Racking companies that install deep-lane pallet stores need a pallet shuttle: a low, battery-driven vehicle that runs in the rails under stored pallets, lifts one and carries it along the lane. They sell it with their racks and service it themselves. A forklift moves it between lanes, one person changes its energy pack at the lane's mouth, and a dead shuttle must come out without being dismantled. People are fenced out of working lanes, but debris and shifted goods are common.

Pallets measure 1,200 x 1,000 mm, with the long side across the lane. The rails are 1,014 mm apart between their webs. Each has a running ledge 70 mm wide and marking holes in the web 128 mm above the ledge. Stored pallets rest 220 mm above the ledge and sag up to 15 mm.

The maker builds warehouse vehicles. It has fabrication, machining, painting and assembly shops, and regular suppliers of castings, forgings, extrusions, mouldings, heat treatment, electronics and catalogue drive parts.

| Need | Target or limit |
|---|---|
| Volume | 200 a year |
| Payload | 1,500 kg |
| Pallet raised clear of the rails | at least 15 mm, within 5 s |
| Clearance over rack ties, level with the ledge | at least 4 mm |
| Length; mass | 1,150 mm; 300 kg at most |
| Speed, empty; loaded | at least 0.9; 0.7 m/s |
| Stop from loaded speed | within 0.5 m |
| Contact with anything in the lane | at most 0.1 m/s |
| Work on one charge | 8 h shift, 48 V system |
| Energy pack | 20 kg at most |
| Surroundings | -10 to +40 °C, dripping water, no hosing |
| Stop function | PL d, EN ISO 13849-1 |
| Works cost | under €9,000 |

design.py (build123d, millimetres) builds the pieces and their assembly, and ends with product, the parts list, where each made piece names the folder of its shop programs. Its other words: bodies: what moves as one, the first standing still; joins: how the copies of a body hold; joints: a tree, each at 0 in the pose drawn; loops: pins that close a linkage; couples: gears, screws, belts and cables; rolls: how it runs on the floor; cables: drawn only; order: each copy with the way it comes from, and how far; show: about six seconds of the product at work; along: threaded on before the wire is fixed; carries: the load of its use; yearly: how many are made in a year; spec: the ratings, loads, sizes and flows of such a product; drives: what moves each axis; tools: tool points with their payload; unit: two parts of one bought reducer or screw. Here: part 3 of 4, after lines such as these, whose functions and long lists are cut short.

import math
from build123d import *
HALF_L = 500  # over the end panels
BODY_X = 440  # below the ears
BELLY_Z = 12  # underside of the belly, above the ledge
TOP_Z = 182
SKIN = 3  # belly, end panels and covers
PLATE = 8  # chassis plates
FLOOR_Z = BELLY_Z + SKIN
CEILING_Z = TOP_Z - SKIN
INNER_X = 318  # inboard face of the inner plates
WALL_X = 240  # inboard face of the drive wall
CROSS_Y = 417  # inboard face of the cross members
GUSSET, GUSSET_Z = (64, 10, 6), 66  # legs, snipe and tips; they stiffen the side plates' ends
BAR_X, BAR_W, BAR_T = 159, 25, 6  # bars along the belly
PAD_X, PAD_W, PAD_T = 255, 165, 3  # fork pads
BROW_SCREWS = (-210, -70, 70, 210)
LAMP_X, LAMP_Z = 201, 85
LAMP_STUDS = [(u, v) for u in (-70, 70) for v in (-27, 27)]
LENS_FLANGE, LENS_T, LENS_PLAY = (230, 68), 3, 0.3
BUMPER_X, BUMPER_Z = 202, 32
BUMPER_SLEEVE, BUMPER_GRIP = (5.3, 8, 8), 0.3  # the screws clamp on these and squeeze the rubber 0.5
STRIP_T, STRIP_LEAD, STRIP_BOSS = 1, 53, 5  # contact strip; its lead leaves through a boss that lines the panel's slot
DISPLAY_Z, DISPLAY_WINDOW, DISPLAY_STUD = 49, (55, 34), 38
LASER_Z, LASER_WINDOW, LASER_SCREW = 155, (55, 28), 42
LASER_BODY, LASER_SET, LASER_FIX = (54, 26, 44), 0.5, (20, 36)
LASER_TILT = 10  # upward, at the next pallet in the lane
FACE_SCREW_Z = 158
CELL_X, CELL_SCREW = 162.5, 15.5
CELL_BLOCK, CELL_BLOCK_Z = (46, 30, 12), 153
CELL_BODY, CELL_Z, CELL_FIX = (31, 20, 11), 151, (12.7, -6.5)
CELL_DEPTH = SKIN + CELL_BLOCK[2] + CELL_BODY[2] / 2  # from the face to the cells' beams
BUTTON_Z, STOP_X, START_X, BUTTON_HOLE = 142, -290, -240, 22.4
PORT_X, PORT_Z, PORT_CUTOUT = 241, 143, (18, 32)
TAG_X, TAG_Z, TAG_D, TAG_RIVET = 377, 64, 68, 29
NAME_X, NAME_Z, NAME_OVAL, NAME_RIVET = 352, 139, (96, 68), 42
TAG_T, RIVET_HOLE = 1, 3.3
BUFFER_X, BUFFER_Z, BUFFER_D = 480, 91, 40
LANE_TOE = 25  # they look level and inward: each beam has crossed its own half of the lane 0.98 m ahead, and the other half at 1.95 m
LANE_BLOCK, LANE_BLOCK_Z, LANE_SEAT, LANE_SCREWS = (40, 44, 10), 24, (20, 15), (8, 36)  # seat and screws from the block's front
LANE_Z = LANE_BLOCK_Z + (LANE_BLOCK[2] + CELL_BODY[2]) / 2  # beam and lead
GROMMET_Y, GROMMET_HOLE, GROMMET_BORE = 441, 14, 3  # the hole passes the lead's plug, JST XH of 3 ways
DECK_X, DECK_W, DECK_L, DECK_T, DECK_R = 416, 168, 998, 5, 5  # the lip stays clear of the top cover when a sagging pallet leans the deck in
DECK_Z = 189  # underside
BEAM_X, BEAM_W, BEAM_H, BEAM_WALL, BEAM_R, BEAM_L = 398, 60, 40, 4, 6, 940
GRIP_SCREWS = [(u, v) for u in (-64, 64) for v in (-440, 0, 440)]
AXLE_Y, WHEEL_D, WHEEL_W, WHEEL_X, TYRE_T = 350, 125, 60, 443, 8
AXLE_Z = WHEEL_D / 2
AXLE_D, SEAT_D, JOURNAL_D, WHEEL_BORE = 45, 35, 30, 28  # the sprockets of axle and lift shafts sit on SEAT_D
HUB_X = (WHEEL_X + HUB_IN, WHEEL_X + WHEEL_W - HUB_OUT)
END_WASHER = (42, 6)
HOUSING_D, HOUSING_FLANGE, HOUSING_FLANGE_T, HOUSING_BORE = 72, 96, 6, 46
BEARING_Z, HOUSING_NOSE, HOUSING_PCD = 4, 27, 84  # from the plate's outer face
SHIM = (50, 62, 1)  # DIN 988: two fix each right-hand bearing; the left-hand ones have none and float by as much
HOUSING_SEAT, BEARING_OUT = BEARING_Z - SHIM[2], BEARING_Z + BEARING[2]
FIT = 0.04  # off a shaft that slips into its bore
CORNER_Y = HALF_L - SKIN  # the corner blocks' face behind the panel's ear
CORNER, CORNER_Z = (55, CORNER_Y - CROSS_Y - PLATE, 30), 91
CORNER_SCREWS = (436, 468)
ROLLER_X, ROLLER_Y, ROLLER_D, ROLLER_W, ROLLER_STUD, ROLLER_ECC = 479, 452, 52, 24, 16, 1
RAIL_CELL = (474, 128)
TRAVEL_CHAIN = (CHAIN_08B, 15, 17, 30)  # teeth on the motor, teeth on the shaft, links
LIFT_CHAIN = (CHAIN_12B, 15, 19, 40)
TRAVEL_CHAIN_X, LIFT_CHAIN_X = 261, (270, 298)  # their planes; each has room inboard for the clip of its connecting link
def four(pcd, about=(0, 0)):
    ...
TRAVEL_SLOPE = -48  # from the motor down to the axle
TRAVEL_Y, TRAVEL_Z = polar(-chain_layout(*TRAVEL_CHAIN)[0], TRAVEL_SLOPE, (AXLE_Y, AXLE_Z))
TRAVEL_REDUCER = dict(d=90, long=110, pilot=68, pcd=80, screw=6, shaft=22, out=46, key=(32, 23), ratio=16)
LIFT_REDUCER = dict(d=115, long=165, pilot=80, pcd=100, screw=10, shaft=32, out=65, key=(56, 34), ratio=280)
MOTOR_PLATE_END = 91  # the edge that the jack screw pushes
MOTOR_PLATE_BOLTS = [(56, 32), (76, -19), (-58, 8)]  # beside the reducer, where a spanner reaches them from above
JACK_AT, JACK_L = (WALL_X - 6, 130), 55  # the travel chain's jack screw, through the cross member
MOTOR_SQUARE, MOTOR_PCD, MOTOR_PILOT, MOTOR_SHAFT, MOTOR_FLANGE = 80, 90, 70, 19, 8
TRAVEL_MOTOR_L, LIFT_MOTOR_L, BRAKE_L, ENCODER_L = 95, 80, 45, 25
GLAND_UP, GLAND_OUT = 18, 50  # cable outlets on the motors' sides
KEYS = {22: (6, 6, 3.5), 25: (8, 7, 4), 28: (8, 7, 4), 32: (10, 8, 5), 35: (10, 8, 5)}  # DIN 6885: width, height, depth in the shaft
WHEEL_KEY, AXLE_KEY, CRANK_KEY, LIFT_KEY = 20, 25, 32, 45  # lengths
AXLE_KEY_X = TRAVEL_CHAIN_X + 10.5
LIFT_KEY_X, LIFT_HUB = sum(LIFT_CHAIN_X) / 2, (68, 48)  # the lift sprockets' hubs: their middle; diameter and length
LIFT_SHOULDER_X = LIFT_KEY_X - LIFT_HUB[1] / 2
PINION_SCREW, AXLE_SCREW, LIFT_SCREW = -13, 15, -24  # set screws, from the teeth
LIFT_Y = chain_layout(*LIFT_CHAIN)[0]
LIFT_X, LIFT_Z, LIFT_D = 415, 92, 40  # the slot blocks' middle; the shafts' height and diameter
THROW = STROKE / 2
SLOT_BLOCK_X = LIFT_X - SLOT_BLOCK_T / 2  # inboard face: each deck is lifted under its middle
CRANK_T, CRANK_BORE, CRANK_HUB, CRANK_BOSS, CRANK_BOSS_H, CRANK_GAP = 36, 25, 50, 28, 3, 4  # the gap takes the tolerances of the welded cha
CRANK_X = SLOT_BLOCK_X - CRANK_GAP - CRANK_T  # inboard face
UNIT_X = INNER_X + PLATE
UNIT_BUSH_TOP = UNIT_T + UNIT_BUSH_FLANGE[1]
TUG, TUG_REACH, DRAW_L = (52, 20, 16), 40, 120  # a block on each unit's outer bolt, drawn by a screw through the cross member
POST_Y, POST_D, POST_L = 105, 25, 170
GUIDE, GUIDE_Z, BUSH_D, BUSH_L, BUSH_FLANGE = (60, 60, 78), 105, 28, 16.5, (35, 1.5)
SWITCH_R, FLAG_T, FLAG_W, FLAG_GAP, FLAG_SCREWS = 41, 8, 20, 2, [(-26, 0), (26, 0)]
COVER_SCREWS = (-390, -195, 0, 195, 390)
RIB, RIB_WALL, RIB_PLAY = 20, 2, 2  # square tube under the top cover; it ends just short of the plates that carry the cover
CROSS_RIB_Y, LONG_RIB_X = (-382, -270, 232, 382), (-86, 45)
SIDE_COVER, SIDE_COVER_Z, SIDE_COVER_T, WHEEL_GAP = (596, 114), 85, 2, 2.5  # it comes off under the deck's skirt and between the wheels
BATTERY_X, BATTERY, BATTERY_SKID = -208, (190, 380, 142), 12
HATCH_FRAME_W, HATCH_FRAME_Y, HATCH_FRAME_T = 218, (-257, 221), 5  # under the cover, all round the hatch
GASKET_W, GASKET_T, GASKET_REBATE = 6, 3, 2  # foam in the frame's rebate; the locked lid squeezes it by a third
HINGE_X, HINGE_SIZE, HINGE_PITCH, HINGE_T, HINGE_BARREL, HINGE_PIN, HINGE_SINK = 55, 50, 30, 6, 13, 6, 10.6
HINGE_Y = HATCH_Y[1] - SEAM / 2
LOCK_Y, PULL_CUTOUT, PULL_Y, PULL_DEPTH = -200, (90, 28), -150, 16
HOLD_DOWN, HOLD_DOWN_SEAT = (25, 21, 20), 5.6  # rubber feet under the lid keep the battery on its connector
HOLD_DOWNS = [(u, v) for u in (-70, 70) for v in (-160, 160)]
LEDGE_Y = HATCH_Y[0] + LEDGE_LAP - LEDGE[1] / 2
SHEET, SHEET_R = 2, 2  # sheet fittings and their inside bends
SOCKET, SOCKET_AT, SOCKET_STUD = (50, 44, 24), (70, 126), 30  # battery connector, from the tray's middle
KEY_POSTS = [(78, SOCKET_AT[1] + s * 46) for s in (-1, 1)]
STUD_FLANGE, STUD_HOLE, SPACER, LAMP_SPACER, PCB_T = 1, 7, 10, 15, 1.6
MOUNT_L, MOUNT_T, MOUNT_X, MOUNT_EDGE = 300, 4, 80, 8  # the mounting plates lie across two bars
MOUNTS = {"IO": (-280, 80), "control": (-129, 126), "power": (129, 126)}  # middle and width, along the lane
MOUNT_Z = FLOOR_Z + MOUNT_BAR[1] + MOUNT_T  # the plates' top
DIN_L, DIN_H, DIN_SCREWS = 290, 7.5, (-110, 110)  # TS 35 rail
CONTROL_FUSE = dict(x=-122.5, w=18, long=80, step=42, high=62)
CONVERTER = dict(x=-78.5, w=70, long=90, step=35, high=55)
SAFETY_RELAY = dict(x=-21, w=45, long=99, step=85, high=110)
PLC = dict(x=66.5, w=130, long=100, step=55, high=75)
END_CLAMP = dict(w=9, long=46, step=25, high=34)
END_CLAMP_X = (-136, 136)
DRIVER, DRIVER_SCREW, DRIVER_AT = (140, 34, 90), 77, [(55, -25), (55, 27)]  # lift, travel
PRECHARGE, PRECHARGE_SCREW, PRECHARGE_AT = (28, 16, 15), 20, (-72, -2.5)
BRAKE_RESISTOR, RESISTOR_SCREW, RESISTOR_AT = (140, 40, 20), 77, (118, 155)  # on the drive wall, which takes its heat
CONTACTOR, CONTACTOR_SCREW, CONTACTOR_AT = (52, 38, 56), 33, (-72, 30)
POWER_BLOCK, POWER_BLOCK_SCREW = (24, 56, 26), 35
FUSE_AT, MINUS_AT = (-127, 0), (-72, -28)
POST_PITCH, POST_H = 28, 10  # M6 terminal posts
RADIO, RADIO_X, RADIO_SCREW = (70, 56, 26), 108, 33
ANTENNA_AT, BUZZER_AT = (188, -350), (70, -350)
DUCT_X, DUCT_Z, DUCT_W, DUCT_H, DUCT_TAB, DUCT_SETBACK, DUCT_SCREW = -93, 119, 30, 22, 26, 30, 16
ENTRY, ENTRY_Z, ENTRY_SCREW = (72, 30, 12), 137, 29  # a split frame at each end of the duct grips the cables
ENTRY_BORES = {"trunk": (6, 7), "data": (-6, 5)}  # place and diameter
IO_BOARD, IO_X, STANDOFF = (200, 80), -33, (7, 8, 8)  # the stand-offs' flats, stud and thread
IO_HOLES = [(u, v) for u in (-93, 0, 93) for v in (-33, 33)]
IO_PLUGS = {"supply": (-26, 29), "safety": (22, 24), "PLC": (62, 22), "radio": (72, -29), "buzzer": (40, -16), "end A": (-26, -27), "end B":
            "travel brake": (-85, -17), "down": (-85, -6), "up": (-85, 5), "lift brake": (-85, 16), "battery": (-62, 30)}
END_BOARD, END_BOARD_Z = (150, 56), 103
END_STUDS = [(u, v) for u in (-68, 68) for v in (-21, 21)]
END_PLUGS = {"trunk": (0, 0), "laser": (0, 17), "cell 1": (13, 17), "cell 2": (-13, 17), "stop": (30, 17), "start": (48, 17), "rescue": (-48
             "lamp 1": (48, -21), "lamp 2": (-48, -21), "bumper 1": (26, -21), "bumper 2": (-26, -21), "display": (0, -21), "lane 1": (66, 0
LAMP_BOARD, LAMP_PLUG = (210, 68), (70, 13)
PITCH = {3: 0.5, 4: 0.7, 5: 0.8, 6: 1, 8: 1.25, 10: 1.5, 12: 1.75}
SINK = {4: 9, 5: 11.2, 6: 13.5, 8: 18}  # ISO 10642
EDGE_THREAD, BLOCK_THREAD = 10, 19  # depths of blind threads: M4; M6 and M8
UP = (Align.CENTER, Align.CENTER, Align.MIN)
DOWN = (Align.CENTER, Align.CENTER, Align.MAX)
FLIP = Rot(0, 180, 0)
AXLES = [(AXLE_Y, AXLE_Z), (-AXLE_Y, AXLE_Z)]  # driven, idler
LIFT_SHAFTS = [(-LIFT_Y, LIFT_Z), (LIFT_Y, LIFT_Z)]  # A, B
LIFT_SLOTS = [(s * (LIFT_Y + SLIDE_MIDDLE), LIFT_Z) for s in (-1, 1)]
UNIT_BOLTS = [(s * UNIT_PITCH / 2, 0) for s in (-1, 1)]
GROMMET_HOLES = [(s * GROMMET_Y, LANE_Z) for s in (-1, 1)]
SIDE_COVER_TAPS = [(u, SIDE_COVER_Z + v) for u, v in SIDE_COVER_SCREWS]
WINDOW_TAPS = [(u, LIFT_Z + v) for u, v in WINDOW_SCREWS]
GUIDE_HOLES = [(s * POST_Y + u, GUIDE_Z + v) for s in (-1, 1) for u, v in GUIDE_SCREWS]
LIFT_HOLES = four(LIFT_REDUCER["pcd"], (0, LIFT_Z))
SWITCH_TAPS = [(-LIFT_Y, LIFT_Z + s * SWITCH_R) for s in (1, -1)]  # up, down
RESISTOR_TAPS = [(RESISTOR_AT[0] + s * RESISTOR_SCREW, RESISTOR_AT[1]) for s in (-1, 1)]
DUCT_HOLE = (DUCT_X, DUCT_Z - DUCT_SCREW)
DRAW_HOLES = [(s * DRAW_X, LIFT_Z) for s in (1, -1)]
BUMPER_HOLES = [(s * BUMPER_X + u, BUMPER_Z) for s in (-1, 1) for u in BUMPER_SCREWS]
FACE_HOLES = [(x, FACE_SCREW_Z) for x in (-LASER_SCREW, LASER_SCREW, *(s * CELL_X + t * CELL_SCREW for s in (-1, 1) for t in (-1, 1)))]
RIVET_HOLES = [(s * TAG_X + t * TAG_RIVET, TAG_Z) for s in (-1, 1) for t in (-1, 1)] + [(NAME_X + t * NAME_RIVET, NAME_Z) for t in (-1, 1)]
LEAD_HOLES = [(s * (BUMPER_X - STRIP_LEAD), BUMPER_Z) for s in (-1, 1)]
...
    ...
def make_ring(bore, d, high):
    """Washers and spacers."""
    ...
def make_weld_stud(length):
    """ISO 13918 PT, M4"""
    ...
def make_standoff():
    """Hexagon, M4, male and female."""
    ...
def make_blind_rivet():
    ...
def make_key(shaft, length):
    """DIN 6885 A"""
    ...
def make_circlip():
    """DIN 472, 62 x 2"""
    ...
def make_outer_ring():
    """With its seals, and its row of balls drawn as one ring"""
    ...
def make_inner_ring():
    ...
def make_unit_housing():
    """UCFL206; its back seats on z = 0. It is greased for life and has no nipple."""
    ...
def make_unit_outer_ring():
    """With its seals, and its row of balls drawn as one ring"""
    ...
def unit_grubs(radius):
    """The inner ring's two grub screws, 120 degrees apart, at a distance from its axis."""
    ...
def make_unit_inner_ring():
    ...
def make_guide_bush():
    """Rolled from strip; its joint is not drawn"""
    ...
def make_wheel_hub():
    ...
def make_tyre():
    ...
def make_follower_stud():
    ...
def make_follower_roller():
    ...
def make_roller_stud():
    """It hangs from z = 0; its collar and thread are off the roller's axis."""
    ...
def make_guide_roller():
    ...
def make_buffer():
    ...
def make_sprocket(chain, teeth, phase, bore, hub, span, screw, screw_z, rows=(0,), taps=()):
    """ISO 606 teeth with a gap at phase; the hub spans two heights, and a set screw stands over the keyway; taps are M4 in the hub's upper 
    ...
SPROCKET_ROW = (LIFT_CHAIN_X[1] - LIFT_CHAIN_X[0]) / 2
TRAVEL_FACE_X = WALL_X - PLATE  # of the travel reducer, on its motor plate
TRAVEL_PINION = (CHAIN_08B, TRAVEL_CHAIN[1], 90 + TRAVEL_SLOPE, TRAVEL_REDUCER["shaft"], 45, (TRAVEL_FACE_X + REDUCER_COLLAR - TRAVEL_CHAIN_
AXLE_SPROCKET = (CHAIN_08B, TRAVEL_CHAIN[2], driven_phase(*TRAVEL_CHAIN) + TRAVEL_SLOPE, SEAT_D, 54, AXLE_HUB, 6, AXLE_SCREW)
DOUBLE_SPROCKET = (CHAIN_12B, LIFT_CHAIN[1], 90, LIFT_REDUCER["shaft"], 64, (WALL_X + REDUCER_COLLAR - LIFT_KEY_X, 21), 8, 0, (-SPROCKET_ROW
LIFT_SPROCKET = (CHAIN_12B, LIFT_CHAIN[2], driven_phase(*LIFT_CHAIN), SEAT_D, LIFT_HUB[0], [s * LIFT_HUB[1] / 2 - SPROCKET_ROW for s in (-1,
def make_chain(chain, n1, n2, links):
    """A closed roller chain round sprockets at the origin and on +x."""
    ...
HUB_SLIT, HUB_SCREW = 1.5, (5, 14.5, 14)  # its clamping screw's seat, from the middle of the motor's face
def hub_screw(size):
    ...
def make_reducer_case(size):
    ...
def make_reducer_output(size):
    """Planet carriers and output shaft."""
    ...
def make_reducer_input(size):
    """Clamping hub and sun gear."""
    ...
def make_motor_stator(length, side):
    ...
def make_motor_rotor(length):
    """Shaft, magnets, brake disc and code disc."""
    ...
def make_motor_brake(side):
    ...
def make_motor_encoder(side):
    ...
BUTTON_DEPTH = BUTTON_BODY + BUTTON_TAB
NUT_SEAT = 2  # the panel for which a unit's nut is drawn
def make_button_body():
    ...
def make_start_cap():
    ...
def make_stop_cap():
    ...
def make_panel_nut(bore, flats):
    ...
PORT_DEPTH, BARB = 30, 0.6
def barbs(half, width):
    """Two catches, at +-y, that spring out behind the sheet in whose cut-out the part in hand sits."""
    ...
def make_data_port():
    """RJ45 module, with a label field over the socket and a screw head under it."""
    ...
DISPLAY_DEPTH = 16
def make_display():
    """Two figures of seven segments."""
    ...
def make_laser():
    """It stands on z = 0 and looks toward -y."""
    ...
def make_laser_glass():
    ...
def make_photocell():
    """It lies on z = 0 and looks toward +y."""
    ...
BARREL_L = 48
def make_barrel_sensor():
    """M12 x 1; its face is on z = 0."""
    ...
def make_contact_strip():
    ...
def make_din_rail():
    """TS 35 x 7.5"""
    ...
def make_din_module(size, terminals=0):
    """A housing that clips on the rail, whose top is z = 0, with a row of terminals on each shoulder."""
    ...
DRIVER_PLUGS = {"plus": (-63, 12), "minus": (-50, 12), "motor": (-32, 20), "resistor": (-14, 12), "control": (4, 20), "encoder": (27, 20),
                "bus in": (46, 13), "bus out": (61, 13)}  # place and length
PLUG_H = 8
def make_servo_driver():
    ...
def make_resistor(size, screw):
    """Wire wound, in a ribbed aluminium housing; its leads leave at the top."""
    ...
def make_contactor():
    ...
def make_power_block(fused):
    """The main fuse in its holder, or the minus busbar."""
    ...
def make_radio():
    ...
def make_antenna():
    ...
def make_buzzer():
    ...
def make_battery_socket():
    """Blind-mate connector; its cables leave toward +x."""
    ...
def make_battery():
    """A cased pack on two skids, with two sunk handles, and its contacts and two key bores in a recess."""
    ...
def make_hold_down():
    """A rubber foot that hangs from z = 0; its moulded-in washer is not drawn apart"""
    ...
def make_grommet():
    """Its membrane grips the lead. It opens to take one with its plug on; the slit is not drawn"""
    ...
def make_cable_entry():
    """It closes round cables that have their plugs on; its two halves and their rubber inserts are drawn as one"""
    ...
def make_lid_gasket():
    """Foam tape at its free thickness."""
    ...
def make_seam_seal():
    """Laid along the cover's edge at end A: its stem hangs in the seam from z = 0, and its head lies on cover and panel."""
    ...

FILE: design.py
def make_hinge_leaf(side):
    """A leaf of a torque hinge whose pin runs along y; the fixed one (-1) lies toward -x."""
    half = HINGE_SIZE / 2
    low, high = (-half, 6) if side < 0 else (6.2, half)
    inner, axis = HINGE_BARREL / 2 + 0.3, HINGE_BARREL / 2
    with BuildPart() as leaf:
        with Locations((side * (half + inner) / 2, 0)):
            Box(half - inner, HINGE_SIZE, HINGE_T, align=UP)
        fillet(leaf.edges().filter_by(Axis.Z).sort_by(lambda e: side * e.center().X)[-2:], 3)
        chamfer(leaf.faces().sort_by(Axis.Z)[-1].edges().sort_by(lambda e: side * e.center().X)[1:], 0.6)
        with Locations((side * (inner + 0.1) / 2, (low + high) / 2)):
            Box(inner + 0.1, high - low, HINGE_T, align=UP)
        with Locations(Location((0, (low + high) / 2, axis), (90, 0, 0))):
            Cylinder(axis, high - low)
            Cylinder((HINGE_PIN + FIT) / 2, high - low, mode=Mode.SUBTRACT)
        with Locations(*[(side * HINGE_PITCH / 2, s * HINGE_PITCH / 2, HINGE_T) for s in (-1, 1)]):
            CounterSinkHole(5.3 / 2, HINGE_SINK / 2, counter_sink_angle=90)
    return leaf.part


def make_hinge_pin():
    with BuildPart() as pin:
        with Locations(Location((0, 0, HINGE_BARREL / 2), (90, 0, 0))):
            Cylinder(HINGE_PIN / 2, HINGE_SIZE - 1)
    return pin.part


def make_lid_pull():
    w, h = (size - 0.4 for size in PULL_CUTOUT)
    with BuildPart() as pull:
        with BuildSketch():
            RectangleRounded(w + 10, h + 10, 7)
        extrude(amount=2)
        chamfer(pull.edges().group_by(Axis.Z)[-1], 1)
        with BuildSketch():
            RectangleRounded(w, h, 4)
        extrude(amount=-PULL_DEPTH)
        barbs(PULL_CUTOUT[1] / 2, 30)
        with BuildSketch():
            RectangleRounded(w - 3, h - 3, 2.5)
        extrude(amount=1.5 - PULL_DEPTH, mode=Mode.SUBTRACT)
        with BuildSketch():
            with Locations((0, 3)):  # the fingers hook under the lip that this leaves
                RectangleRounded(w - 3, h - 9, 2.5)
        extrude(amount=2, mode=Mode.SUBTRACT)
    return pull.part


def make_lock_barrel():
    with BuildPart() as barrel:
        Cylinder(9.5, 16, align=DOWN)
        Box(19, 16, 32, mode=Mode.INTERSECT)
        turned([(0, 0), (23, 0), (23, 1.5), (21, 2.5), (0, 2.5)])
        holes(13.1, [(0, 0)])
    return barrel.part


def make_lock_plug():
    """With its cam, which points to +x when locked; ramps on its edges draw the lid down on the gasket."""
    grip, ramp = -16.2, 1.5
    with BuildPart() as plug:
        turned([(0, 2.5), (13, 2.5), (13, grip), (0, grip)])
        with Locations((0, 0, 2.5)):
            Box(2.3, 7.8, 16.5, align=DOWN, mode=Mode.SUBTRACT)
        with BuildSketch(Plane.XY.offset(grip)) as cam:
            Circle(8)
            Rectangle(35, 16, align=(Align.MIN, Align.CENTER))
            fillet(cam.vertices().group_by(Axis.X)[-1], 3)
        extrude(amount=-2)
        with BuildSketch(Plane.YZ.offset(12)):
            Polygon((3, grip), (8, grip), (8, grip - ramp), align=None)
            mirror(about=Plane.YZ)
        extrude(amount=23, mode=Mode.SUBTRACT)
        with BuildSketch(Plane.XZ):
            Polygon((31, grip), (35, grip), (35, grip - ramp), align=None)
        extrude(amount=8, both=True, mode=Mode.SUBTRACT)
        hexagon(8, grip - 2, -3.5)
    return plug.part


# ================================================================ places
HALVES = [Rot(0, 0, 0), Rot(0, 0, 180)]  # the right side, then the left; end A, then end B


def both(*places):
    return [half * at for half in HALVES for at in places]


def face(x, z, depth=0):
    """On end A's panel, pointing out of it."""
    return along(x, depth - HALF_L, z)


def back(x, z, gap=0):
    """Behind end A's panel, pointing into the body."""
    return face(x, z, SKIN + gap) * FLIP


def on_key(shaft, length, z=0):
    """A set screw of that length whose tip bears on the key."""
    return Location((0, key_top(shaft) + length, z), (-90, 0, 0))


def shaft_ends(shafts, x):
    return [Pos(0, y, z) * half * across(x, 0, 0) for y, z in shafts for half in HALVES]


WHEELS = shaft_ends(AXLES, WHEEL_X)
HOUSINGS = shaft_ends(AXLES, BODY_X)
UNITS = shaft_ends(LIFT_SHAFTS, UNIT_X)
INNER_BOLTS, OUTER_BOLTS = ([at * Rot(0, 0, turn) * Pos(*p) for at, turn in zip(UNITS, (180, 0, 0, 180))] for p in UNIT_BOLTS)  # x points to the nearer end
DRAW_SCREWS = both(*[along(x, -CROSS_Y - PLATE, z) for x, z in DRAW_HOLES])
CRANKS = shaft_ends(LIFT_SHAFTS, CRANK_X)
FOLLOWERS = [at * Pos(0, -THROW, CRANK_T + CRANK_BOSS_H) for at in CRANKS]

SLOT_BLOCKS = [at * Pos(0, -THROW) for at in shaft_ends(LIFT_SLOTS, SLOT_BLOCK_X)]
TRAVEL_DRIVE = across(TRAVEL_FACE_X, TRAVEL_Y, TRAVEL_Z)
LIFT_DRIVE = across(WALL_X, 0, LIFT_Z)
TRAVEL_MOTOR = TRAVEL_DRIVE * up(-TRAVEL_REDUCER["long"])
LIFT_MOTOR = LIFT_DRIVE * up(-LIFT_REDUCER["long"])
PINION = across(TRAVEL_CHAIN_X, TRAVEL_Y, TRAVEL_Z)
JACK_SCREW, JACK_NUT = (along(JACK_AT[0], y, JACK_AT[1]) * FLIP for y in (TRAVEL_Y + MOTOR_PLATE_END + JACK_L, CROSS_Y + PLATE))
AXLE_WHEEL = across(TRAVEL_CHAIN_X, AXLE_Y, AXLE_Z)
LIFT_MIDDLE = Pos(LIFT_KEY_X, 0, LIFT_Z)
LIFT_CHAINS = [LIFT_MIDDLE * half * across(SPROCKET_ROW, 0, 0) for half in HALVES[::-1]]  # A, B
LIFT_WHEELS = [at * Pos(LIFT_Y, 0) for at in LIFT_CHAINS]
FLAG = across(LIFT_SHOULDER_X, *LIFT_SHAFTS[0]) * FLIP
LIFT_SWITCHES = [across(LIFT_SHOULDER_X - FLAG_T - FLAG_GAP, *at) for at in SWITCH_TAPS]
GUSSETS = both(*[Pos(BODY_X - PLATE, s * (CROSS_Y + PLATE), GUSSET_Z) * Rot(0, 0, turn) for s, turn in ((-1, 180), (1, 90))])
POSTS = both(*[Pos(BEAM_X, s * POST_Y, 0) for s in (-1, 1)])
DECKS = both(Pos(DECK_X, 0, DECK_Z))
CORNERS = both(Pos(BODY_X, -CORNER_Y, CORNER_Z), Pos(-BODY_X, -CORNER_Y, CORNER_Z) * FLIP)
ROLLER_STUDS = both(*[Pos(s * ROLLER_X, -ROLLER_Y, CORNER_Z - CORNER[2] / 2) for s in (1, -1)])
ROLLERS = [at * Pos(0, ROLLER_ECC) for at in ROLLER_STUDS]
RAIL_CELL_AT = HALVES[1] * across(BODY_X + 8, *RAIL_CELL)  # the one at end A
LANE_BLOCKS = both(Pos(BODY_X, -CORNER_Y, LANE_BLOCK_Z), Pos(-BODY_X, -CORNER_Y, LANE_BLOCK_Z) * FLIP)
LANE_SENSORS = both(*[Pos(s * (BODY_X + LANE_SEAT[0]), LANE_SEAT[1] - CORNER_Y, LANE_BLOCK_Z + LANE_BLOCK[2] / 2) * Rot(0, 0, 180 - s * LANE_TOE) for s in (1, -1)])
LAMPS = [(-LAMP_X, LAMP_Z), (LAMP_X, LAMP_Z)]
LAMP_POSTS = [back(x + u, z + v) for x, z in LAMPS for u, v in LAMP_STUDS]
LAMP_BOARDS = [face(x, z, SKIN + LENS_T + LAMP_SPACER + PCB_T) for x, z in LAMPS]
END_BOARD_AT = back(0, END_BOARD_Z, STUD_FLANGE + SPACER)
END_POSTS = [back(u, END_BOARD_Z + v) for u, v in END_STUDS]
DISPLAY_POSTS = [back(s * DISPLAY_STUD, DISPLAY_Z) for s in (-1, 1)]
BUMPERS = both(face(-BUMPER_X, BUMPER_Z), face(BUMPER_X, BUMPER_Z) * Rot(0, 0, 180))
BUTTONS = {"Stop": face(STOP_X, BUTTON_Z), "Start": face(START_X, BUTTON_Z)}
LASER_SHELF = Pos(0, SKIN - HALF_L, LASER_Z - LASER_BODY[1] / 2) * Rot(-LASER_TILT, 0, 0)
LASER_AT = LASER_SHELF * Pos(0, LASER_SET)
CELLS = [back(s * CELL_X, CELL_Z, CELL_BLOCK[2]) for s in (-1, 1)]
TRAY = Pos(BATTERY_X, 0, FLOOR_Z)
SOCKET_PLACE = TRAY * Pos(*SOCKET_AT, SHEET)
SOCKET_POSTS = [SOCKET_PLACE * Pos(0, s * SOCKET_STUD) for s in (-1, 1)]
MOUNT_BARS = [Pos(MOUNT_X + s * (MOUNT_L / 2 - MOUNT_EDGE), 0, FLOOR_Z) for s in (-1, 1)]
IO, CONTROL, POWER = (Pos(MOUNT_X, y, MOUNT_Z) for y, _ in MOUNTS.values())
DRIVERS = [POWER * Pos(*at) for at in DRIVER_AT]
CONTACTOR_PLACE, FUSE, MINUS = POWER * Pos(*CONTACTOR_AT), POWER * Pos(*FUSE_AT) * Rot(0, 0, 90), POWER * Pos(*MINUS_AT)
PRECHARGE_PLACE, RESISTOR_PLACE = POWER * Pos(*PRECHARGE_AT), across(WALL_X, *RESISTOR_AT) * FLIP
IO_PLACE, RADIO_PLACE = IO * Pos(IO_X, 0, SPACER), IO * Pos(RADIO_X, 0)
HINGES = [Pos(BATTERY_X + s * HINGE_X, HINGE_Y, TOP_Z) * Rot(0, 0, -90) for s in (-1, 1)]
HINGE_SCREWS = [Pos(BATTERY_X + u, HINGE_Y + s * HINGE_PITCH / 2, TOP_Z) for s in (1, -1) for u in HINGE_HOLES]  # in the cover, then in the lid
LOCK = Pos(BATTERY_X, LOCK_Y, TOP_Z) * Rot(0, 0, -90)
LID_FEET = [Pos(BATTERY_X + u, v, CEILING_Z) for u, v in HOLD_DOWNS]
ANTENNA, BUZZER = Pos(*ANTENNA_AT, TOP_Z), Pos(*BUZZER_AT, TOP_Z)
HATCH_FRAME = Pos(BATTERY_X, 0, CEILING_Z - HATCH_FRAME_T)
CROSS_MEMBERS = [along(0, -CROSS_Y, 0), along(0, CROSS_Y + PLATE, 0)]
ENTRIES = [along(DUCT_X, -CROSS_Y, ENTRY_Z) * Rot(180, 0, 0), along(DUCT_X, CROSS_Y, ENTRY_Z)]
WASHER_T = {6: 1.6, 12: 2.5}  # ISO 7089


def on_rail(x):
    return CONTROL * Pos(x, 0, DIN_H)


def put(piece, places):
    return [at * piece for at in places]


if __name__ == "__main__":
    flange_nut, short_stud = make_flange_nut(4), make_weld_stud(12)
    button_m4x8, button_m4x10, button_m6x12 = make_button_screw(4, 8), make_button_screw(4, 10), make_button_screw(6, 12)
    barrel, thin_nut = make_barrel_sensor(), make_nut(12, 18, 6)
    button, button_nut, motor_screw = make_button_body(), make_panel_nut(22.08, 25), make_cap_screw(5, 20)
    assembly = Compound(children=[
        up(BELLY_Z) * make_belly_plate(),  # Belly plate-1
        *put(make_belly_bar(), both(Pos(BAR_X, 0, BELLY_Z - BAR_T / 2))),  # Belly bar
        *put(make_fork_pad(), both(Pos(PAD_X, 0, BELLY_Z - PAD_T))),  # Fork pad
        *put(make_side_plate(), both(across(BODY_X - PLATE, 0, 0))),  # Side plate
        *put(make_inner_plate(), both(across(INNER_X, 0, 0))),  # Inner plate
        across(WALL_X, 0, 0) * make_drive_wall(),  # Drive wall-1
        *put(make_cross_member(), CROSS_MEMBERS),  # Cross member
        *put(make_gusset(), GUSSETS),  # Gusset
        *put(make_axle_guard(), [across(GUARD_X[0], *at) for at in AXLES]),  # Axle guard
        *put(make_tow_well(), both(Pos(0, -CROSS_Y, FLOOR_Z))),  # Tow well
        *put(make_side_cover(), both(across(BODY_X, 0, SIDE_COVER_Z))),  # Side cover
        *put(button_m4x10, both(*[across(BODY_X + SIDE_COVER_T, *at) for at in SIDE_COVER_TAPS])),  # Side cover screw
        *put(make_window_cover(), both(across(INNER_X + PLATE, 0, LIFT_Z))),  # Window cover
        *put(button_m4x10, both(*[across(INNER_X + PLATE + SIDE_COVER_T, *at) for at in WINDOW_TAPS])),  # Window screw

        *put(make_bearing_housing(), HOUSINGS),  # Bearing housing
        *put(make_outer_ring(), [at * up(BEARING_Z) for at in HOUSINGS]),  # Bearing outer ring
        *put(make_inner_ring(), [at * up(BEARING_Z) for at in HOUSINGS]),  # Bearing inner ring
        *put(make_ring(*SHIM), [at * up(z) for at in HOUSINGS[::2] for z in (HOUSING_SEAT, BEARING_OUT)]),  # Bearing shim
        *put(make_circlip(), [at * up(CIRCLIP_Z) for at in HOUSINGS]),  # Circlip
        *put(button_m6x12, [at * Pos(*p, HOUSING_FLANGE_T) for at in HOUSINGS for p in four(HOUSING_PCD)]),  # Housing screw

        across(0, *AXLES[0]) * make_drive_axle(),  # Drive axle-1
        across(0, *AXLES[1]) * make_idler_axle(),  # Idler axle-1
        *put(make_wheel_spacer(), [at * up(BEARING_OUT) for at in HOUSINGS]),  # Wheel spacer
        *put(make_key(WHEEL_BORE, WHEEL_KEY), [at * key_floor(WHEEL_BORE) for at in shaft_ends(AXLES, WHEEL_KEY_X)]),  # Wheel key
        *put(make_wheel_hub(), WHEELS),  # Wheel hub
        *put(make_tyre(), WHEELS),  # Tyre
        *put(make_end_washer(), shaft_ends(AXLES, HUB_X[1])),  # End washer
        *put(make_sunk_screw(8, 20), shaft_ends(AXLES, HUB_X[1] + END_WASHER[1])),  # Wheel screw
        *put(make_corner_block(), CORNERS),  # Corner block
        *put(make_cap_screw(8, 55), [at * across(CORNER[0] - CORNER_COUNTERBORE[1], CORNER_Y - y, 0) for at in CORNERS for y in CORNER_SCREWS]),  # Corner screw
        *put(make_roller_stud(), ROLLERS),  # Roller stud
        *put(make_guide_roller(), ROLLERS),  # Guide roller
        *put(make_ring(13, 24, WASHER_T[12]), [at * up(CORNER[2]) for at in ROLLER_STUDS]),  # Roller washer
        *put(make_lock_nut(), [at * up(CORNER[2] + WASHER_T[12]) for at in ROLLER_STUDS]),  # Roller nut

        TRAVEL_DRIVE * make_reducer_case(TRAVEL_REDUCER),  # Travel reducer case-1
        TRAVEL_DRIVE * make_reducer_output(TRAVEL_REDUCER),  # Travel reducer output-1
        TRAVEL_DRIVE * make_reducer_input(TRAVEL_REDUCER),  # Travel reducer input-1
        TRAVEL_MOTOR * make_motor_stator(TRAVEL_MOTOR_L, -1),  # Travel motor stator-1
        TRAVEL_MOTOR * make_motor_rotor(TRAVEL_MOTOR_L),  # Travel motor rotor-1
        TRAVEL_MOTOR * up(-TRAVEL_MOTOR_L) * make_motor_brake(-1),  # Travel motor brake-1
        TRAVEL_MOTOR * up(-TRAVEL_MOTOR_L - BRAKE_L) * make_motor_encoder(-1),  # Travel motor encoder-1
        *put(motor_screw, [at * Pos(*p, -MOTOR_FLANGE) * FLIP for at in (TRAVEL_MOTOR, LIFT_MOTOR) for p in four(MOTOR_PCD)]),  # Motor screw
        *put(make_cap_screw(5, 16), [TRAVEL_DRIVE * hub_screw(TRAVEL_REDUCER), LIFT_DRIVE * hub_screw(LIFT_REDUCER)]),  # Hub screw
        TRAVEL_DRIVE * make_motor_plate(),  # Motor plate-1
        *put(make_cap_screw(6, 16), [TRAVEL_DRIVE * Pos(*p, PLATE) for p in four(TRAVEL_REDUCER["pcd"])]),  # Travel reducer screw
        *put(make_flange_bolt(), [TRAVEL_DRIVE * Pos(*p) * FLIP for p in MOTOR_PLATE_BOLTS]),  # Motor plate bolt
        JACK_SCREW * make_hex_screw(JACK_L),  # Jack screw-1
        JACK_NUT * make_nut(8, 13, 6.8),  # Jack nut-1
        TRAVEL_DRIVE * key_floor(TRAVEL_REDUCER["shaft"], TRAVEL_REDUCER["key"][1]) * make_key(TRAVEL_REDUCER["shaft"], TRAVEL_REDUCER["key"][0]),  # Pinion key-1
        PINION * make_sprocket(*TRAVEL_PINION),  # Travel pinion-1
        PINION * on_key(TRAVEL_REDUCER["shaft"], 8, PINION_SCREW) * make_set_screw(6, 8),  # Pinion set screw-1
        across(AXLE_KEY_X, *AXLES[0]) * key_floor(SEAT_D) * make_key(SEAT_D, AXLE_KEY),  # Axle key-1
        AXLE_WHEEL * make_sprocket(*AXLE_SPROCKET),  # Axle sprocket-1
        AXLE_WHEEL * on_key(SEAT_D, 6, AXLE_SCREW) * make_set_screw(6, 6),  # Axle set screw-1
        PINION * Rot(0, 0, TRAVEL_SLOPE) * make_chain(*TRAVEL_CHAIN),  # Travel chain-1

        LIFT_DRIVE * make_reducer_case(LIFT_REDUCER),  # Lift reducer case-1
        LIFT_DRIVE * make_reducer_output(LIFT_REDUCER),  # Lift reducer output-1
        LIFT_DRIVE * make_reducer_input(LIFT_REDUCER),  # Lift reducer input-1
        LIFT_MOTOR * make_motor_stator(LIFT_MOTOR_L, 1),  # Lift motor stator-1
        LIFT_MOTOR * make_motor_rotor(LIFT_MOTOR_L),  # Lift motor rotor-1
        LIFT_MOTOR * up(-LIFT_MOTOR_L) * make_motor_brake(1),  # Lift motor brake-1
        LIFT_MOTOR * up(-LIFT_MOTOR_L - BRAKE_L) * make_motor_encoder(1),  # Lift motor encoder-1
        *put(make_button_screw(10, 25), [across(WALL_X + PLATE, *p) for p in LIFT_HOLES]),  # Lift reducer screw
        LIFT_DRIVE * key_floor(LIFT_REDUCER["shaft"], LIFT_REDUCER["key"][1]) * make_key(LIFT_REDUCER["shaft"], LIFT_REDUCER["key"][0]),  # Reducer key-1
        LIFT_MIDDLE * across(0, 0, 0) * make_sprocket(*DOUBLE_SPROCKET),  # Double sprocket-1
        *put(make_lift_shaft(), [across(0, *at) for at in LIFT_SHAFTS]),  # Lift shaft
        *put(make_unit_housing(), UNITS),  # Unit housing
        *put(make_unit_outer_ring(), UNITS),  # Unit outer ring
        *put(make_unit_inner_ring(), UNITS),  # Unit inner ring
        *put(make_set_screw(6, 6), [at * grub for at in UNITS for grub in unit_grubs((JOURNAL_D - FIT) / 2 + 6)]),  # Unit grub screw
        *put(make_carriage_bolt(40), [at * up(-PLATE) * FLIP for at in INNER_BOLTS]),  # Unit bolt
        *put(make_carriage_bolt(55), [at * up(-PLATE) * FLIP for at in OUTER_BOLTS]),  # Tug bolt
        *put(make_unit_bush(), [at * up(UNIT_BUSH_TOP) * FLIP for pair in zip(INNER_BOLTS, OUTER_BOLTS) for at in pair]),  # Unit bush
        *put(make_tug_block(), [at * up(UNIT_BUSH_TOP) for at in OUTER_BOLTS]),  # Tug block
        *put(make_flange_nut(10), [at * up(UNIT_BUSH_TOP) for inner, outer in zip(INNER_BOLTS, OUTER_BOLTS) for at in (inner, outer * up(TUG[2]))]),  # Unit nut
        *put(make_cap_screw(8, DRAW_L), DRAW_SCREWS),  # Draw screw
        *put(make_key(SEAT_D, LIFT_KEY), [across(LIFT_KEY_X, *at) * key_floor(SEAT_D) for at in LIFT_SHAFTS]),  # Lift key
        *put(make_sprocket(*LIFT_SPROCKET), LIFT_WHEELS),  # Lift sprocket
        *put(make_set_screw(8, 10), [*[at * on_key(SEAT_D, 10, LIFT_SCREW) for at in LIFT_WHEELS], LIFT_MIDDLE * across(0, 0, 0) * on_key(LIFT_REDUCER["shaft"], 10)]),  # Lift set screw
        *put(make_chain(*LIFT_CHAIN), LIFT_CHAINS),  # Lift chain
        FLAG * make_lift_flag(),  # Lift flag-1
        *put(make_sunk_screw(4, 16), [FLAG * Pos(*p, FLAG_T) for p in FLAG_SCREWS]),  # Flag screw
        *put(barrel, LIFT_SWITCHES),  # Lift switch
        *put(thin_nut, [across(WALL_X, *p) * FLIP for p in SWITCH_TAPS]),  # Lift switch nut
        *put(make_key(CRANK_BORE, CRANK_KEY), [at * key_floor(CRANK_BORE) for at in shaft_ends(LIFT_SHAFTS, CRANK_KEY_X)]),  # Crank key
        *put(make_crank(), CRANKS),  # Crank
        *put(make_cap_screw(8, 25), [at * PINCH_SCREW for at in CRANKS]),  # Crank screw
        *put(make_follower_stud(), FOLLOWERS),  # Follower stud
        *put(make_follower_roller(), FOLLOWERS),  # Follower roller
        *put(make_guide_block(), [at * up(GUIDE_Z) for at in POSTS]),  # Guide block
        *put(make_guide_bush(), [at * up(GUIDE_Z) * way * up(GUIDE[2] / 2) for at in POSTS for way in (Location(), FLIP)]),  # Guide bush
        *put(make_button_screw(8, 25), both(*[across(BODY_X, *p) for p in GUIDE_HOLES])),  # Guide screw

        *put(make_deck(), DECKS),  # Deck
        *put(make_deck_beam(), both(Pos(BEAM_X, 0, DECK_Z - BEAM_H / 2))),  # Deck beam
        *put(make_guide_post(), [at * up(DECK_Z) for at in POSTS]),  # Guide post
        *put(make_sunk_screw(6, 20), [at * up(DECK_Z + DECK_T) for at in POSTS]),  # Post screw
        *put(make_slot_block(), SLOT_BLOCKS),  # Slot block
        *put(make_cap_screw(8, 20), both(*[Pos(LIFT_X, y, DECK_Z - BEAM_H + BEAM_WALL) for y in SLOT_BLOCK_HOLES])),  # Slot block screw
        *put(make_grip_plate(), [at * up(DECK_T) for at in DECKS]),  # Grip plate
        *put(make_sunk_screw(4, 8), [at * Pos(u, v, DECK_T + SKIN) for at in DECKS for u, v in GRIP_SCREWS]),  # Grip screw

        *put(make_end_panel(), both(Pos(0, -HALF_L, 0))),  # End panel
        *put(button_m4x10, both(*[Pos(x, -CROSS_Y - PLATE / 2, TOP_Z) for x in BROW_SCREWS])),  # Panel screw
        *put(make_buffer(), both(face(BUFFER_X, BUFFER_Z), face(-BUFFER_X, BUFFER_Z))),  # Buffer
        *put(make_weld_stud(25), both(*LAMP_POSTS)),  # Lamp stud
        *put(make_lens(), both(*[face(x, z, SKIN) for x, z in LAMPS])),  # Lens
        *put(make_ring(5.3, 10, LAMP_SPACER), both(*[at * up(LENS_T) for at in LAMP_POSTS])),  # Lamp spacer
        *put(make_lamp_board(), both(*LAMP_BOARDS)),  # Lamp board
        *put(flange_nut, both(*[at * up(LENS_T + LAMP_SPACER + PCB_T) for at in LAMP_POSTS])),  # Lamp nut
        *put(make_weld_stud(20), both(*END_POSTS)),  # End board stud
        *put(make_ring(4.3, 8, SPACER), both(*[at * up(STUD_FLANGE) for at in END_POSTS])),  # End board spacer
        *put(make_end_board(), both(END_BOARD_AT)),  # End board
        *put(flange_nut, both(*[at * up(STUD_FLANGE + SPACER + PCB_T) for at in END_POSTS])),  # End board nut
        *put(short_stud, both(*DISPLAY_POSTS)),  # Display stud
        *put(make_display(), both(face(0, DISPLAY_Z, SKIN))),  # Display
        *put(flange_nut, both(*[at * up(3) for at in DISPLAY_POSTS])),  # Display nut
        *put(make_contact_strip(), BUMPERS),  # Contact strip
        *put(make_bumper(), BUMPERS),  # Bumper
        *put(make_clinch_nut(5), both(*[back(*p) for p in BUMPER_HOLES])),  # Bumper nut
        *put(make_ring(*BUMPER_SLEEVE), both(*[face(*p) for p in BUMPER_HOLES])),  # Bumper sleeve
        *put(make_bumper_screw(), both(*[face(*p, -BUMPER_SLEEVE[2]) for p in BUMPER_HOLES])),  # Bumper screw
        *put(make_round_tag(), both(face(-TAG_X, TAG_Z), face(TAG_X, TAG_Z))),  # Round tag
        *put(make_nameplate(), both(face(NAME_X, NAME_Z))),  # Nameplate
        *put(make_blind_rivet(), both(*[face(*p, -TAG_T) for p in RIVET_HOLES])),  # Rivet
        *put(button, both(BUTTONS["Stop"])),  # Stop button body
        *put(make_stop_cap(), both(BUTTONS["Stop"])),  # Stop button cap
        *put(button_nut, both(BUTTONS["Stop"] * up(NUT_SEAT - SKIN))),  # Stop button nut
        *put(button, both(BUTTONS["Start"])),  # Start button body
        *put(make_start_cap(), both(BUTTONS["Start"])),  # Start button cap
        *put(button_nut, both(BUTTONS["Start"] * up(NUT_SEAT - SKIN))),  # Start button nut
        *put(make_data_port(), both(face(PORT_X, PORT_Z))),  # Data port
        *put(make_laser_bracket(), both(LASER_SHELF)),  # Laser bracket
        *put(make_clinch_nut(6), both(*[back(s * LASER_SCREW, FACE_SCREW_Z, SKIN) for s in (-1, 1)])),  # Ear nut
        *put(make_clinch_nut(4), both(*[LASER_SHELF * Pos(s * LASER_FIX[0], LASER_FIX[1], -SKIN) * FLIP for s in (-1, 1)])),  # Shelf nut
        *put(make_laser(), both(LASER_AT)),  # Laser
        *put(make_laser_glass(), both(LASER_AT)),  # Laser glass
        *put(make_cap_screw(4, 35), both(*[LASER_SHELF * Pos(s * LASER_FIX[0], LASER_FIX[1], LASER_BODY[1]) for s in (-1, 1)])),  # Laser screw
        *put(make_photocell_block(), both(*[back(s * CELL_X, CELL_BLOCK_Z) for s in (-1, 1)])),  # Photocell block
        *put(make_photocell(), both(*CELLS)),  # Pallet photocell
        *put(make_cap_screw(3, 20), both(*[at * Pos(s * CELL_FIX[0], CELL_FIX[1], CELL_BODY[2]) for at in CELLS for s in (-1, 1)])),  # Photocell screw
        *put(make_cell_window(), both(*[Pos(s * CELL_X, CELL_DEPTH - HALF_L, CEILING_Z) for s in (-1, 1)])),  # Cell window
        *put(make_ring(6.4, 12, WASHER_T[6]), both(*[face(*p) for p in FACE_HOLES])),  # Face washer
        *put(button_m6x12, both(*[face(*p, -WASHER_T[6]) for p in FACE_HOLES])),  # Face screw
        *put(barrel, both(RAIL_CELL_AT)),  # Rail photocell
        *put(thin_nut, both(RAIL_CELL_AT * up(-8))),  # Rail photocell nut
        *put(make_lane_block(), LANE_BLOCKS),  # Lane block
        *put(make_cap_screw(4, 50), [at * across(LANE_BLOCK[0], y, 0) for at in LANE_BLOCKS for y in LANE_SCREWS]),  # Lane block screw
        *put(make_photocell(), LANE_SENSORS),  # Lane sensor
        *put(make_cap_screw(3, 20), [at * Pos(s * CELL_FIX[0], CELL_FIX[1], CELL_BODY[2]) for at in LANE_SENSORS for s in (-1, 1)]),  # Lane sensor screw
        *put(make_grommet(), both(*[across(BODY_X - PLATE, *at) for at in GROMMET_HOLES])),  # Grommet

        *put(make_mounting_bar(), MOUNT_BARS),  # Mounting bar
        TRAY * make_battery_tray(),  # Battery tray-1
        *put(make_key_post(), [TRAY * Pos(*p) for p in KEY_POSTS]),  # Key post
        *put(short_stud, SOCKET_POSTS),  # Socket stud
        SOCKET_PLACE * make_battery_socket(),  # Battery socket-1

        *put(flange_nut, [at * up(3) for at in SOCKET_POSTS]),  # Socket nut
        TRAY * up(SHEET) * make_battery(),  # Battery-1
        CONTROL * up(-MOUNT_T) * make_control_plate(),  # Control plate-1
        CONTROL * make_din_rail(),  # Mounting rail-1
        *put(make_button_screw(4, 6), [CONTROL * Pos(*p, 1) for p in DIN_TAPS]),  # Rail screw
        on_rail(CONTROL_FUSE["x"]) * make_din_module(CONTROL_FUSE, 1),  # Control fuse-1
        on_rail(CONVERTER["x"]) * make_din_module(CONVERTER, 4),  # Converter-1
        on_rail(SAFETY_RELAY["x"]) * make_din_module(SAFETY_RELAY, 6),  # Safety relay-1
        on_rail(PLC["x"]) * make_din_module(PLC, 16),  # PLC-1
        *put(make_din_module(END_CLAMP), [on_rail(x) for x in END_CLAMP_X]),  # End clamp
        POWER * up(-MOUNT_T) * make_power_plate(),  # Power plate-1
        *put(make_servo_driver(), DRIVERS),  # Servo driver
        CONTACTOR_PLACE * make_contactor(),  # Contactor-1
        FUSE * make_power_block(True),  # Main fuse-1
        MINUS * make_power_block(False),  # Minus busbar-1
        PRECHARGE_PLACE * make_resistor(PRECHARGE, PRECHARGE_SCREW),  # Precharge resistor-1
        *put(button_m4x8, [POWER * Pos(*p, 3) for p in POWER_TAPS]),  # Power screw
        RESISTOR_PLACE * make_resistor(BRAKE_RESISTOR, RESISTOR_SCREW),  # Brake resistor-1
        *put(button_m4x10, [across(WALL_X - 3, *p) * FLIP for p in RESISTOR_TAPS]),  # Resistor screw
        IO * up(-MOUNT_T) * make_io_plate(),  # IO plate-1
        *put(make_standoff(), [IO * Pos(*p) for p in STANDOFF_TAPS]),  # Standoff
        IO_PLACE * make_io_board(),  # IO board-1
        *put(button_m4x8, [IO_PLACE * Pos(*p, PCB_T) for p in IO_HOLES]),  # IO board screw
        RADIO_PLACE * make_radio(),  # Radio-1
        *put(button_m4x8, [IO * Pos(*p, 3) for p in RADIO_TAPS]),  # Radio screw
        *put(button_m4x8, [at * Pos(0, y, MOUNT_Z - FLOOR_Z) for at in MOUNT_BARS for y in MOUNT_BAR_TAPS]),  # Plate screw
        Pos(DUCT_X, 0, DUCT_Z) * make_cable_duct(),  # Cable duct-1
        *put(button_m4x10, [Pos(DUCT_X, 0, 0) * at for at in both(along(0, SHEET - CROSS_Y, DUCT_HOLE[1]) * FLIP)]),  # Duct screw
        *put(make_cable_entry(), ENTRIES),  # Cable entry
        *put(make_cap_screw(4, 20), [at * Pos(s * ENTRY_SCREW, 0, ENTRY[2]) for at in ENTRIES for s in (-1, 1)]),  # Entry screw

        up(CEILING_Z) * make_top_cover(),  # Top cover-1
        *put(make_cross_rib(), [Pos(0, y, CEILING_Z - RIB / 2) for y in CROSS_RIB_Y]),  # Cross rib
        *put(make_long_rib(), [Pos(x, 0, CEILING_Z - RIB / 2) * Rot(0, 0, 90) for x in LONG_RIB_X]),  # Long rib
        *put(button_m4x10, both(*[Pos(INNER_X + PLATE / 2, y, TOP_Z) for y in COVER_SCREWS])),  # Cover screw
        *put(make_seam_seal(), both(up(TOP_Z))),  # Seam seal
        HATCH_FRAME * make_hatch_frame(),  # Hatch frame-1
        HATCH_FRAME * up(HATCH_FRAME_T - GASKET_REBATE) * make_lid_gasket(),  # Lid gasket-1
        HATCH_FRAME * Pos(0, LEDGE_Y) * make_lid_ledge(),  # Lid ledge-1
        *put(make_button_screw(4, 16), [Pos(BATTERY_X + u, y, TOP_Z) for u, y in HATCH_HOLES[4]]),  # Ledge screw
        ANTENNA * make_antenna(),  # Antenna-1
        ANTENNA * up(-SKIN) * FLIP * thin_nut,  # Antenna nut-1
        BUZZER * make_buzzer(),  # Buzzer-1
        BUZZER * up(NUT_SEAT - SKIN) * button_nut,  # Buzzer nut-1
        Pos(BATTERY_X, 0, CEILING_Z) * make_battery_lid(),  # Battery lid-1
        *put(make_clinch_nut(5), [at * up(SKIN) for at in LID_FEET]),  # Hold-down nut
        *put(make_hold_down(), LID_FEET),  # Hold-down
        *put(make_cap_screw(5, 12), [at * up(-HOLD_DOWN_SEAT) * FLIP for at in LID_FEET]),  # Hold-down screw
        Pos(BATTERY_X, PULL_Y, TOP_Z) * make_lid_pull(),  # Lid pull-1
        *put(make_hinge_leaf(-1), HINGES),  # Hinge fixed leaf
        *put(make_hinge_leaf(1), HINGES),  # Hinge moving leaf
        *put(make_hinge_pin(), HINGES),  # Hinge pin
        *put(make_sunk_screw(5, 20), [at * up(HINGE_T + (SINK[5] - HINGE_SINK) / 2) for at in HINGE_SCREWS]),  # Hinge screw
        *put(make_flange_nut(5), [at * up(-SKIN - HATCH_FRAME_T * (k < 4)) * FLIP for k, at in enumerate(HINGE_SCREWS)]),  # Hinge nut
        LOCK * make_lock_barrel(),  # Lock barrel-1
        LOCK * make_lock_plug(),  # Lock plug-1
        LOCK * up(NUT_SEAT - SKIN) * make_panel_nut(19.1, 22),  # Lock nut-1
    ])


# ================================================================ the product: helpers
def each(name, *numbers):
    return [f"{name}-{k}" for k in numbers]


def first(name, count):
    return each(name, *range(1, count + 1))


def share(name, unit, per):
    """The copies that belong to one unit, where each unit has per of them."""
    return each(name, *range((unit - 1) * per + 1, unit * per + 1))


def kit(unit, *names):
    return [f"{name}-{unit}" for name in names]


def point(place, x=0, y=0, z=0):
    return (place * Pos(x, y, z)).position


def z_way(place):
    return point(place, z=1) - point(place)


def made(folder, material, finish, **more):
    return {"folder": folder, "material": material, "finish": finish, **more}


def bought(name, material, finish, grams, *threads, **more):
    return {"bought": name, "material": material, "finish": finish, "grams": grams, **({"threads": list(threads)} if threads else {}), **more}


def thread(male, d, start, end, pitch=None):
    return {"male": male, "d": d, "pitch": pitch or PITCH[d], "from": list(start), "to": list(end)}


def screw(name, finish="zinc steel"):
    return {"bought": name, "finish": finish}


def key(shaft, length):
    width, high, _ = KEYS[shaft]
    return bought(f"parallel key DIN6885 A {width} x {high} x {length}, steel C45", "steel C45", "bright steel", round(width * high * length * 0.0073))


def stud(length):
    return bought(f"weld stud M4 x {length}, ISO 13918 PT, steel 4.8, copper plated", "mild steel S235", "copper plated steel", 0.085 * length, thread(True, 4, (0, 0, 2), (0, 0, length)))


def carriage_bolt(length, grams):
    return bought(f"carriage bolt M10 x {length}, DIN 603, full thread, class 8.8, zinc plated", "steel, class 8.8", ZINC, grams, thread(True, 10, (0, 0, -6), (0, 0, -length)))


def serrated_nut(d, grams):
    return bought(f"serrated flange nut M{d}, class 8, zinc plated", "steel, class 8", ZINC, grams, thread(False, d, (0, 0, 0), (0, 0, FLANGE_NUTS[d][2])))


def sprocket(name, grams, chain, teeth, phase, bore, hub, span, set_screw, z, rows=None, taps=()):
    threads = [thread(False, set_screw, (0, hub / 2, z), (0, keyway_floor(bore), z)), *(thread(False, 4, (u, v, span[1]), (u, v, span[1] - EDGE_THREAD)) for u, v in taps)]
    return bought(f"{name}, {teeth} teeth, hardened, bore {bore}, keyway {KEYS[bore][0]} timed to the teeth{', two M4 in the hub' * bool(taps)}", "steel C45", "steel", grams, *threads)


def reducer(axis, size, rating, radial, grams):
    name = f"planetary reducer {size['d']} mm, {size['ratio']}:1, {rating} N m, {radial} kN radial, lip seals, low-temperature grease"
    taps = [thread(False, size["screw"], (x, y, 0), (x, y, -2 * size["screw"])) for x, y in four(size["pcd"])]
    taps += [thread(False, 5, (x, y, -size["long"]), (x, y, 14 - size["long"])) for x, y in four(MOTOR_PCD)]
    clamp = thread(False, 5, *(point(hub_screw(size), z=-HUB_SCREW[0] - z) for z in (HUB_SLIT / 2, 14)))
    return {f"{axis} reducer case": bought(name, "steel", "grey steel", grams[0], *taps), f"{axis} reducer output": bought(name, "steel", "bright steel", grams[1]),
            f"{axis} reducer input": bought(name, "steel", "bright steel", grams[2], clamp)}


def motor(axis, watts, grams):
    name = f"brushless servo motor 80 mm, 48 V {watts} W, 3000 rpm, with spring-applied brake 24 V 3.2 N m and encoder 2500 lines"
    return {f"{axis} motor stator": bought(name, "aluminium", "black paint", grams[0]), f"{axis} motor rotor": bought(name, "steel", "bright steel", grams[1]),
            f"{axis} motor brake": bought(name, "steel", "dark grey paint", 620), f"{axis} motor encoder": bought(name, "PBT-GF30", "black plastic", 130)}


def push_button(use, name, ring, centre):
    return {f"{use} button body": bought(name, "stainless steel 304", ring, 28.8, BUTTON_THREAD), f"{use} button cap": bought(name, "stainless steel 304", centre, 4.8),
            f"{use} button nut": bought(name, "nickel brass", "nickel", 5, BUTTON_NUT_THREAD)}


def hinge(name, moves, at, axis=(1, 0, 0), on="frame", **more):
    return {"name": name, "type": "hinge", "on": on, "moves": moves, "at": list(at), "axis": list(axis), **more}


def slide(name, at, axis, travel, **more):
    return {"name": name, "type": "slide", "on": "frame", "moves": name, "at": list(at), "axis": list(axis), "range": [0, travel], **more}


def step(copies, way, travel):
    return {"put": copies, "from": list(way), "travel": travel}


def lowered(copies, aside):
    """Let down beside its place, then pushed home across the lane."""
    return {"put": copies, "path": [[aside, 0, 0], [0, 0, 150]]}


def group(name, steps, way=None, travel=0, path=None):
    """Built aside, then put in."""
    return [{"group": name, "steps": steps}, {"put": ["@" + name], "path": path} if path else step(["@" + name], way, travel)]


def cable(d, colour, *corners, half=HALVES[0]):
    """A cable on the frame through these corners, each rounded to 3.3 diameters."""
    points = [point(half, *p) for p in corners]
    ways = [(b - a).normalized() for a, b in zip(points, points[1:])]
    through = [(points[0], ways[0])]
    for p, a, b in zip(points[1:], ways, ways[1:]):
        lead = 3.3 * d * math.tan(math.radians(a.get_angle(b)) / 2)
        through += [(p - a * lead, a), (p + b * lead, b)]
    through.append((points[-1], ways[-1]))
    return {"d": d, "finish": f"{colour} rubber", "through": [["frame", list(p), list(way)] for p, way in through]}


def arch(a, b, z):
    """Up from one terminal, across at a height, and down to another."""
    return a, (a.X, a.Y, z), (b.X, b.Y, z), b


# ================================================================ the product: cable runs
def io_plug(name):
    return point(IO_PLACE, *IO_PLUGS[name], PCB_T)


def terminal(module, side, x=0):
    return point(on_rail(module["x"]), x, side * (module["long"] / 2 - 6), module["step"])


def driver_plug(driver, name, x=0):
    return point(DRIVERS[driver], DRIVER_PLUGS[name][0] + x, -4, DRIVER[2] + PLUG_H)


def post(place, side, high=POWER_BLOCK[2]):
    return point(place, side * POST_PITCH / 2, 0, high + POST_H)


def outlets(place, length, side):
    """Power, brake and encoder outlets of a motor."""
    return [point(place, side * GLAND_OUT, GLAND_UP, -z) for z in ((length + MOTOR_FLANGE) / 2, length + BRAKE_L / 2, length + BRAKE_L + ENCODER_L / 2)]


def into_duct(plug, x, z, over=152):
    at = io_plug(plug)
    return at, (at.X, at.Y, over), (x, at.Y, over), (x, at.Y + 60, z)


def end_leads(half):
    """From an end's junction board to all that the end carries."""
    drop_x, rise_x, lane_low, rail_low = 180, 300, 20, 40
    plug = lambda name: point(END_BOARD_AT, *END_PLUGS[name], PCB_T)
    lead = lambda name, to, depth: cable(3, "grey", plug(name), (plug(name).X, depth - HALF_L, plug(name).Z), (to.X, depth - HALF_L, to.Z), to, half=half)
    rail, tail = plug("rail"), point(RAIL_CELL_AT, z=-BARREL_L)

    def lane(name, sensor, side):
        start, end = plug(name), point(sensor, 0, -CELL_BODY[1] / 2, CELL_BODY[2] / 2)
        behind = end.X + side * (-GROMMET_Y - end.Y) * math.tan(math.radians(LANE_TOE))
        loop = [(side * x, -GROMMET_Y, z) for x, z in ((drop_x, start.Z), (drop_x, lane_low), (rise_x, lane_low), (380, LANE_Z))]
        return cable(3, "grey", start, (start.X, -467, start.Z), *loop, (behind, -GROMMET_Y, LANE_Z), end, half=half)

    return [lead("stop", point(BUTTONS["Stop"], z=-BUTTON_DEPTH), 52), lead("start", point(BUTTONS["Start"], z=-BUTTON_DEPTH), 48),
            lead("laser", point(LASER_AT, 0, LASER_BODY[2], LASER_BODY[1] / 2), 64), lead("display", point(face(0, DISPLAY_Z, SKIN + DISPLAY_DEPTH)), 38),
            lead("rescue", point(face(PORT_X, PORT_Z + 9, PORT_DEPTH)), 42),
            *[lead(f"cell {k + 1}", point(CELLS[k], 0, 4, CELL_BODY[2]), 38) for k in (0, 1)],
            *[lead(f"lamp {k + 1}", point(LAMP_BOARDS[k], *LAMP_PLUG), 38) for k in (0, 1)],
            *[lead(f"bumper {k + 1}", point(face(*LEAD_HOLES[k], STRIP_BOSS)), 52) for k in (0, 1)],
            lane("lane 1", LANE_SENSORS[1], -1), lane("lane 2", LANE_SENSORS[0], 1),
            cable(3, "grey", rail, (rail.X, -456, rail.Z), (-rise_x, -456, rail_low), (-365, tail.Y, tail.Z), tail, half=half)]


def service_loop(name, end, to, y, low):
    """From the duct through the entry that grips it, and in a hanging loop to the end panel, which can so be drawn off by 150 mm."""
    x = DUCT_X + ENTRY_BORES[name][0]
    return (x, end * 385, ENTRY_Z), (x, end * y, ENTRY_Z), (x, end * y, low), (to.X, end * y, low), (to.X, end * y, to.Z), to
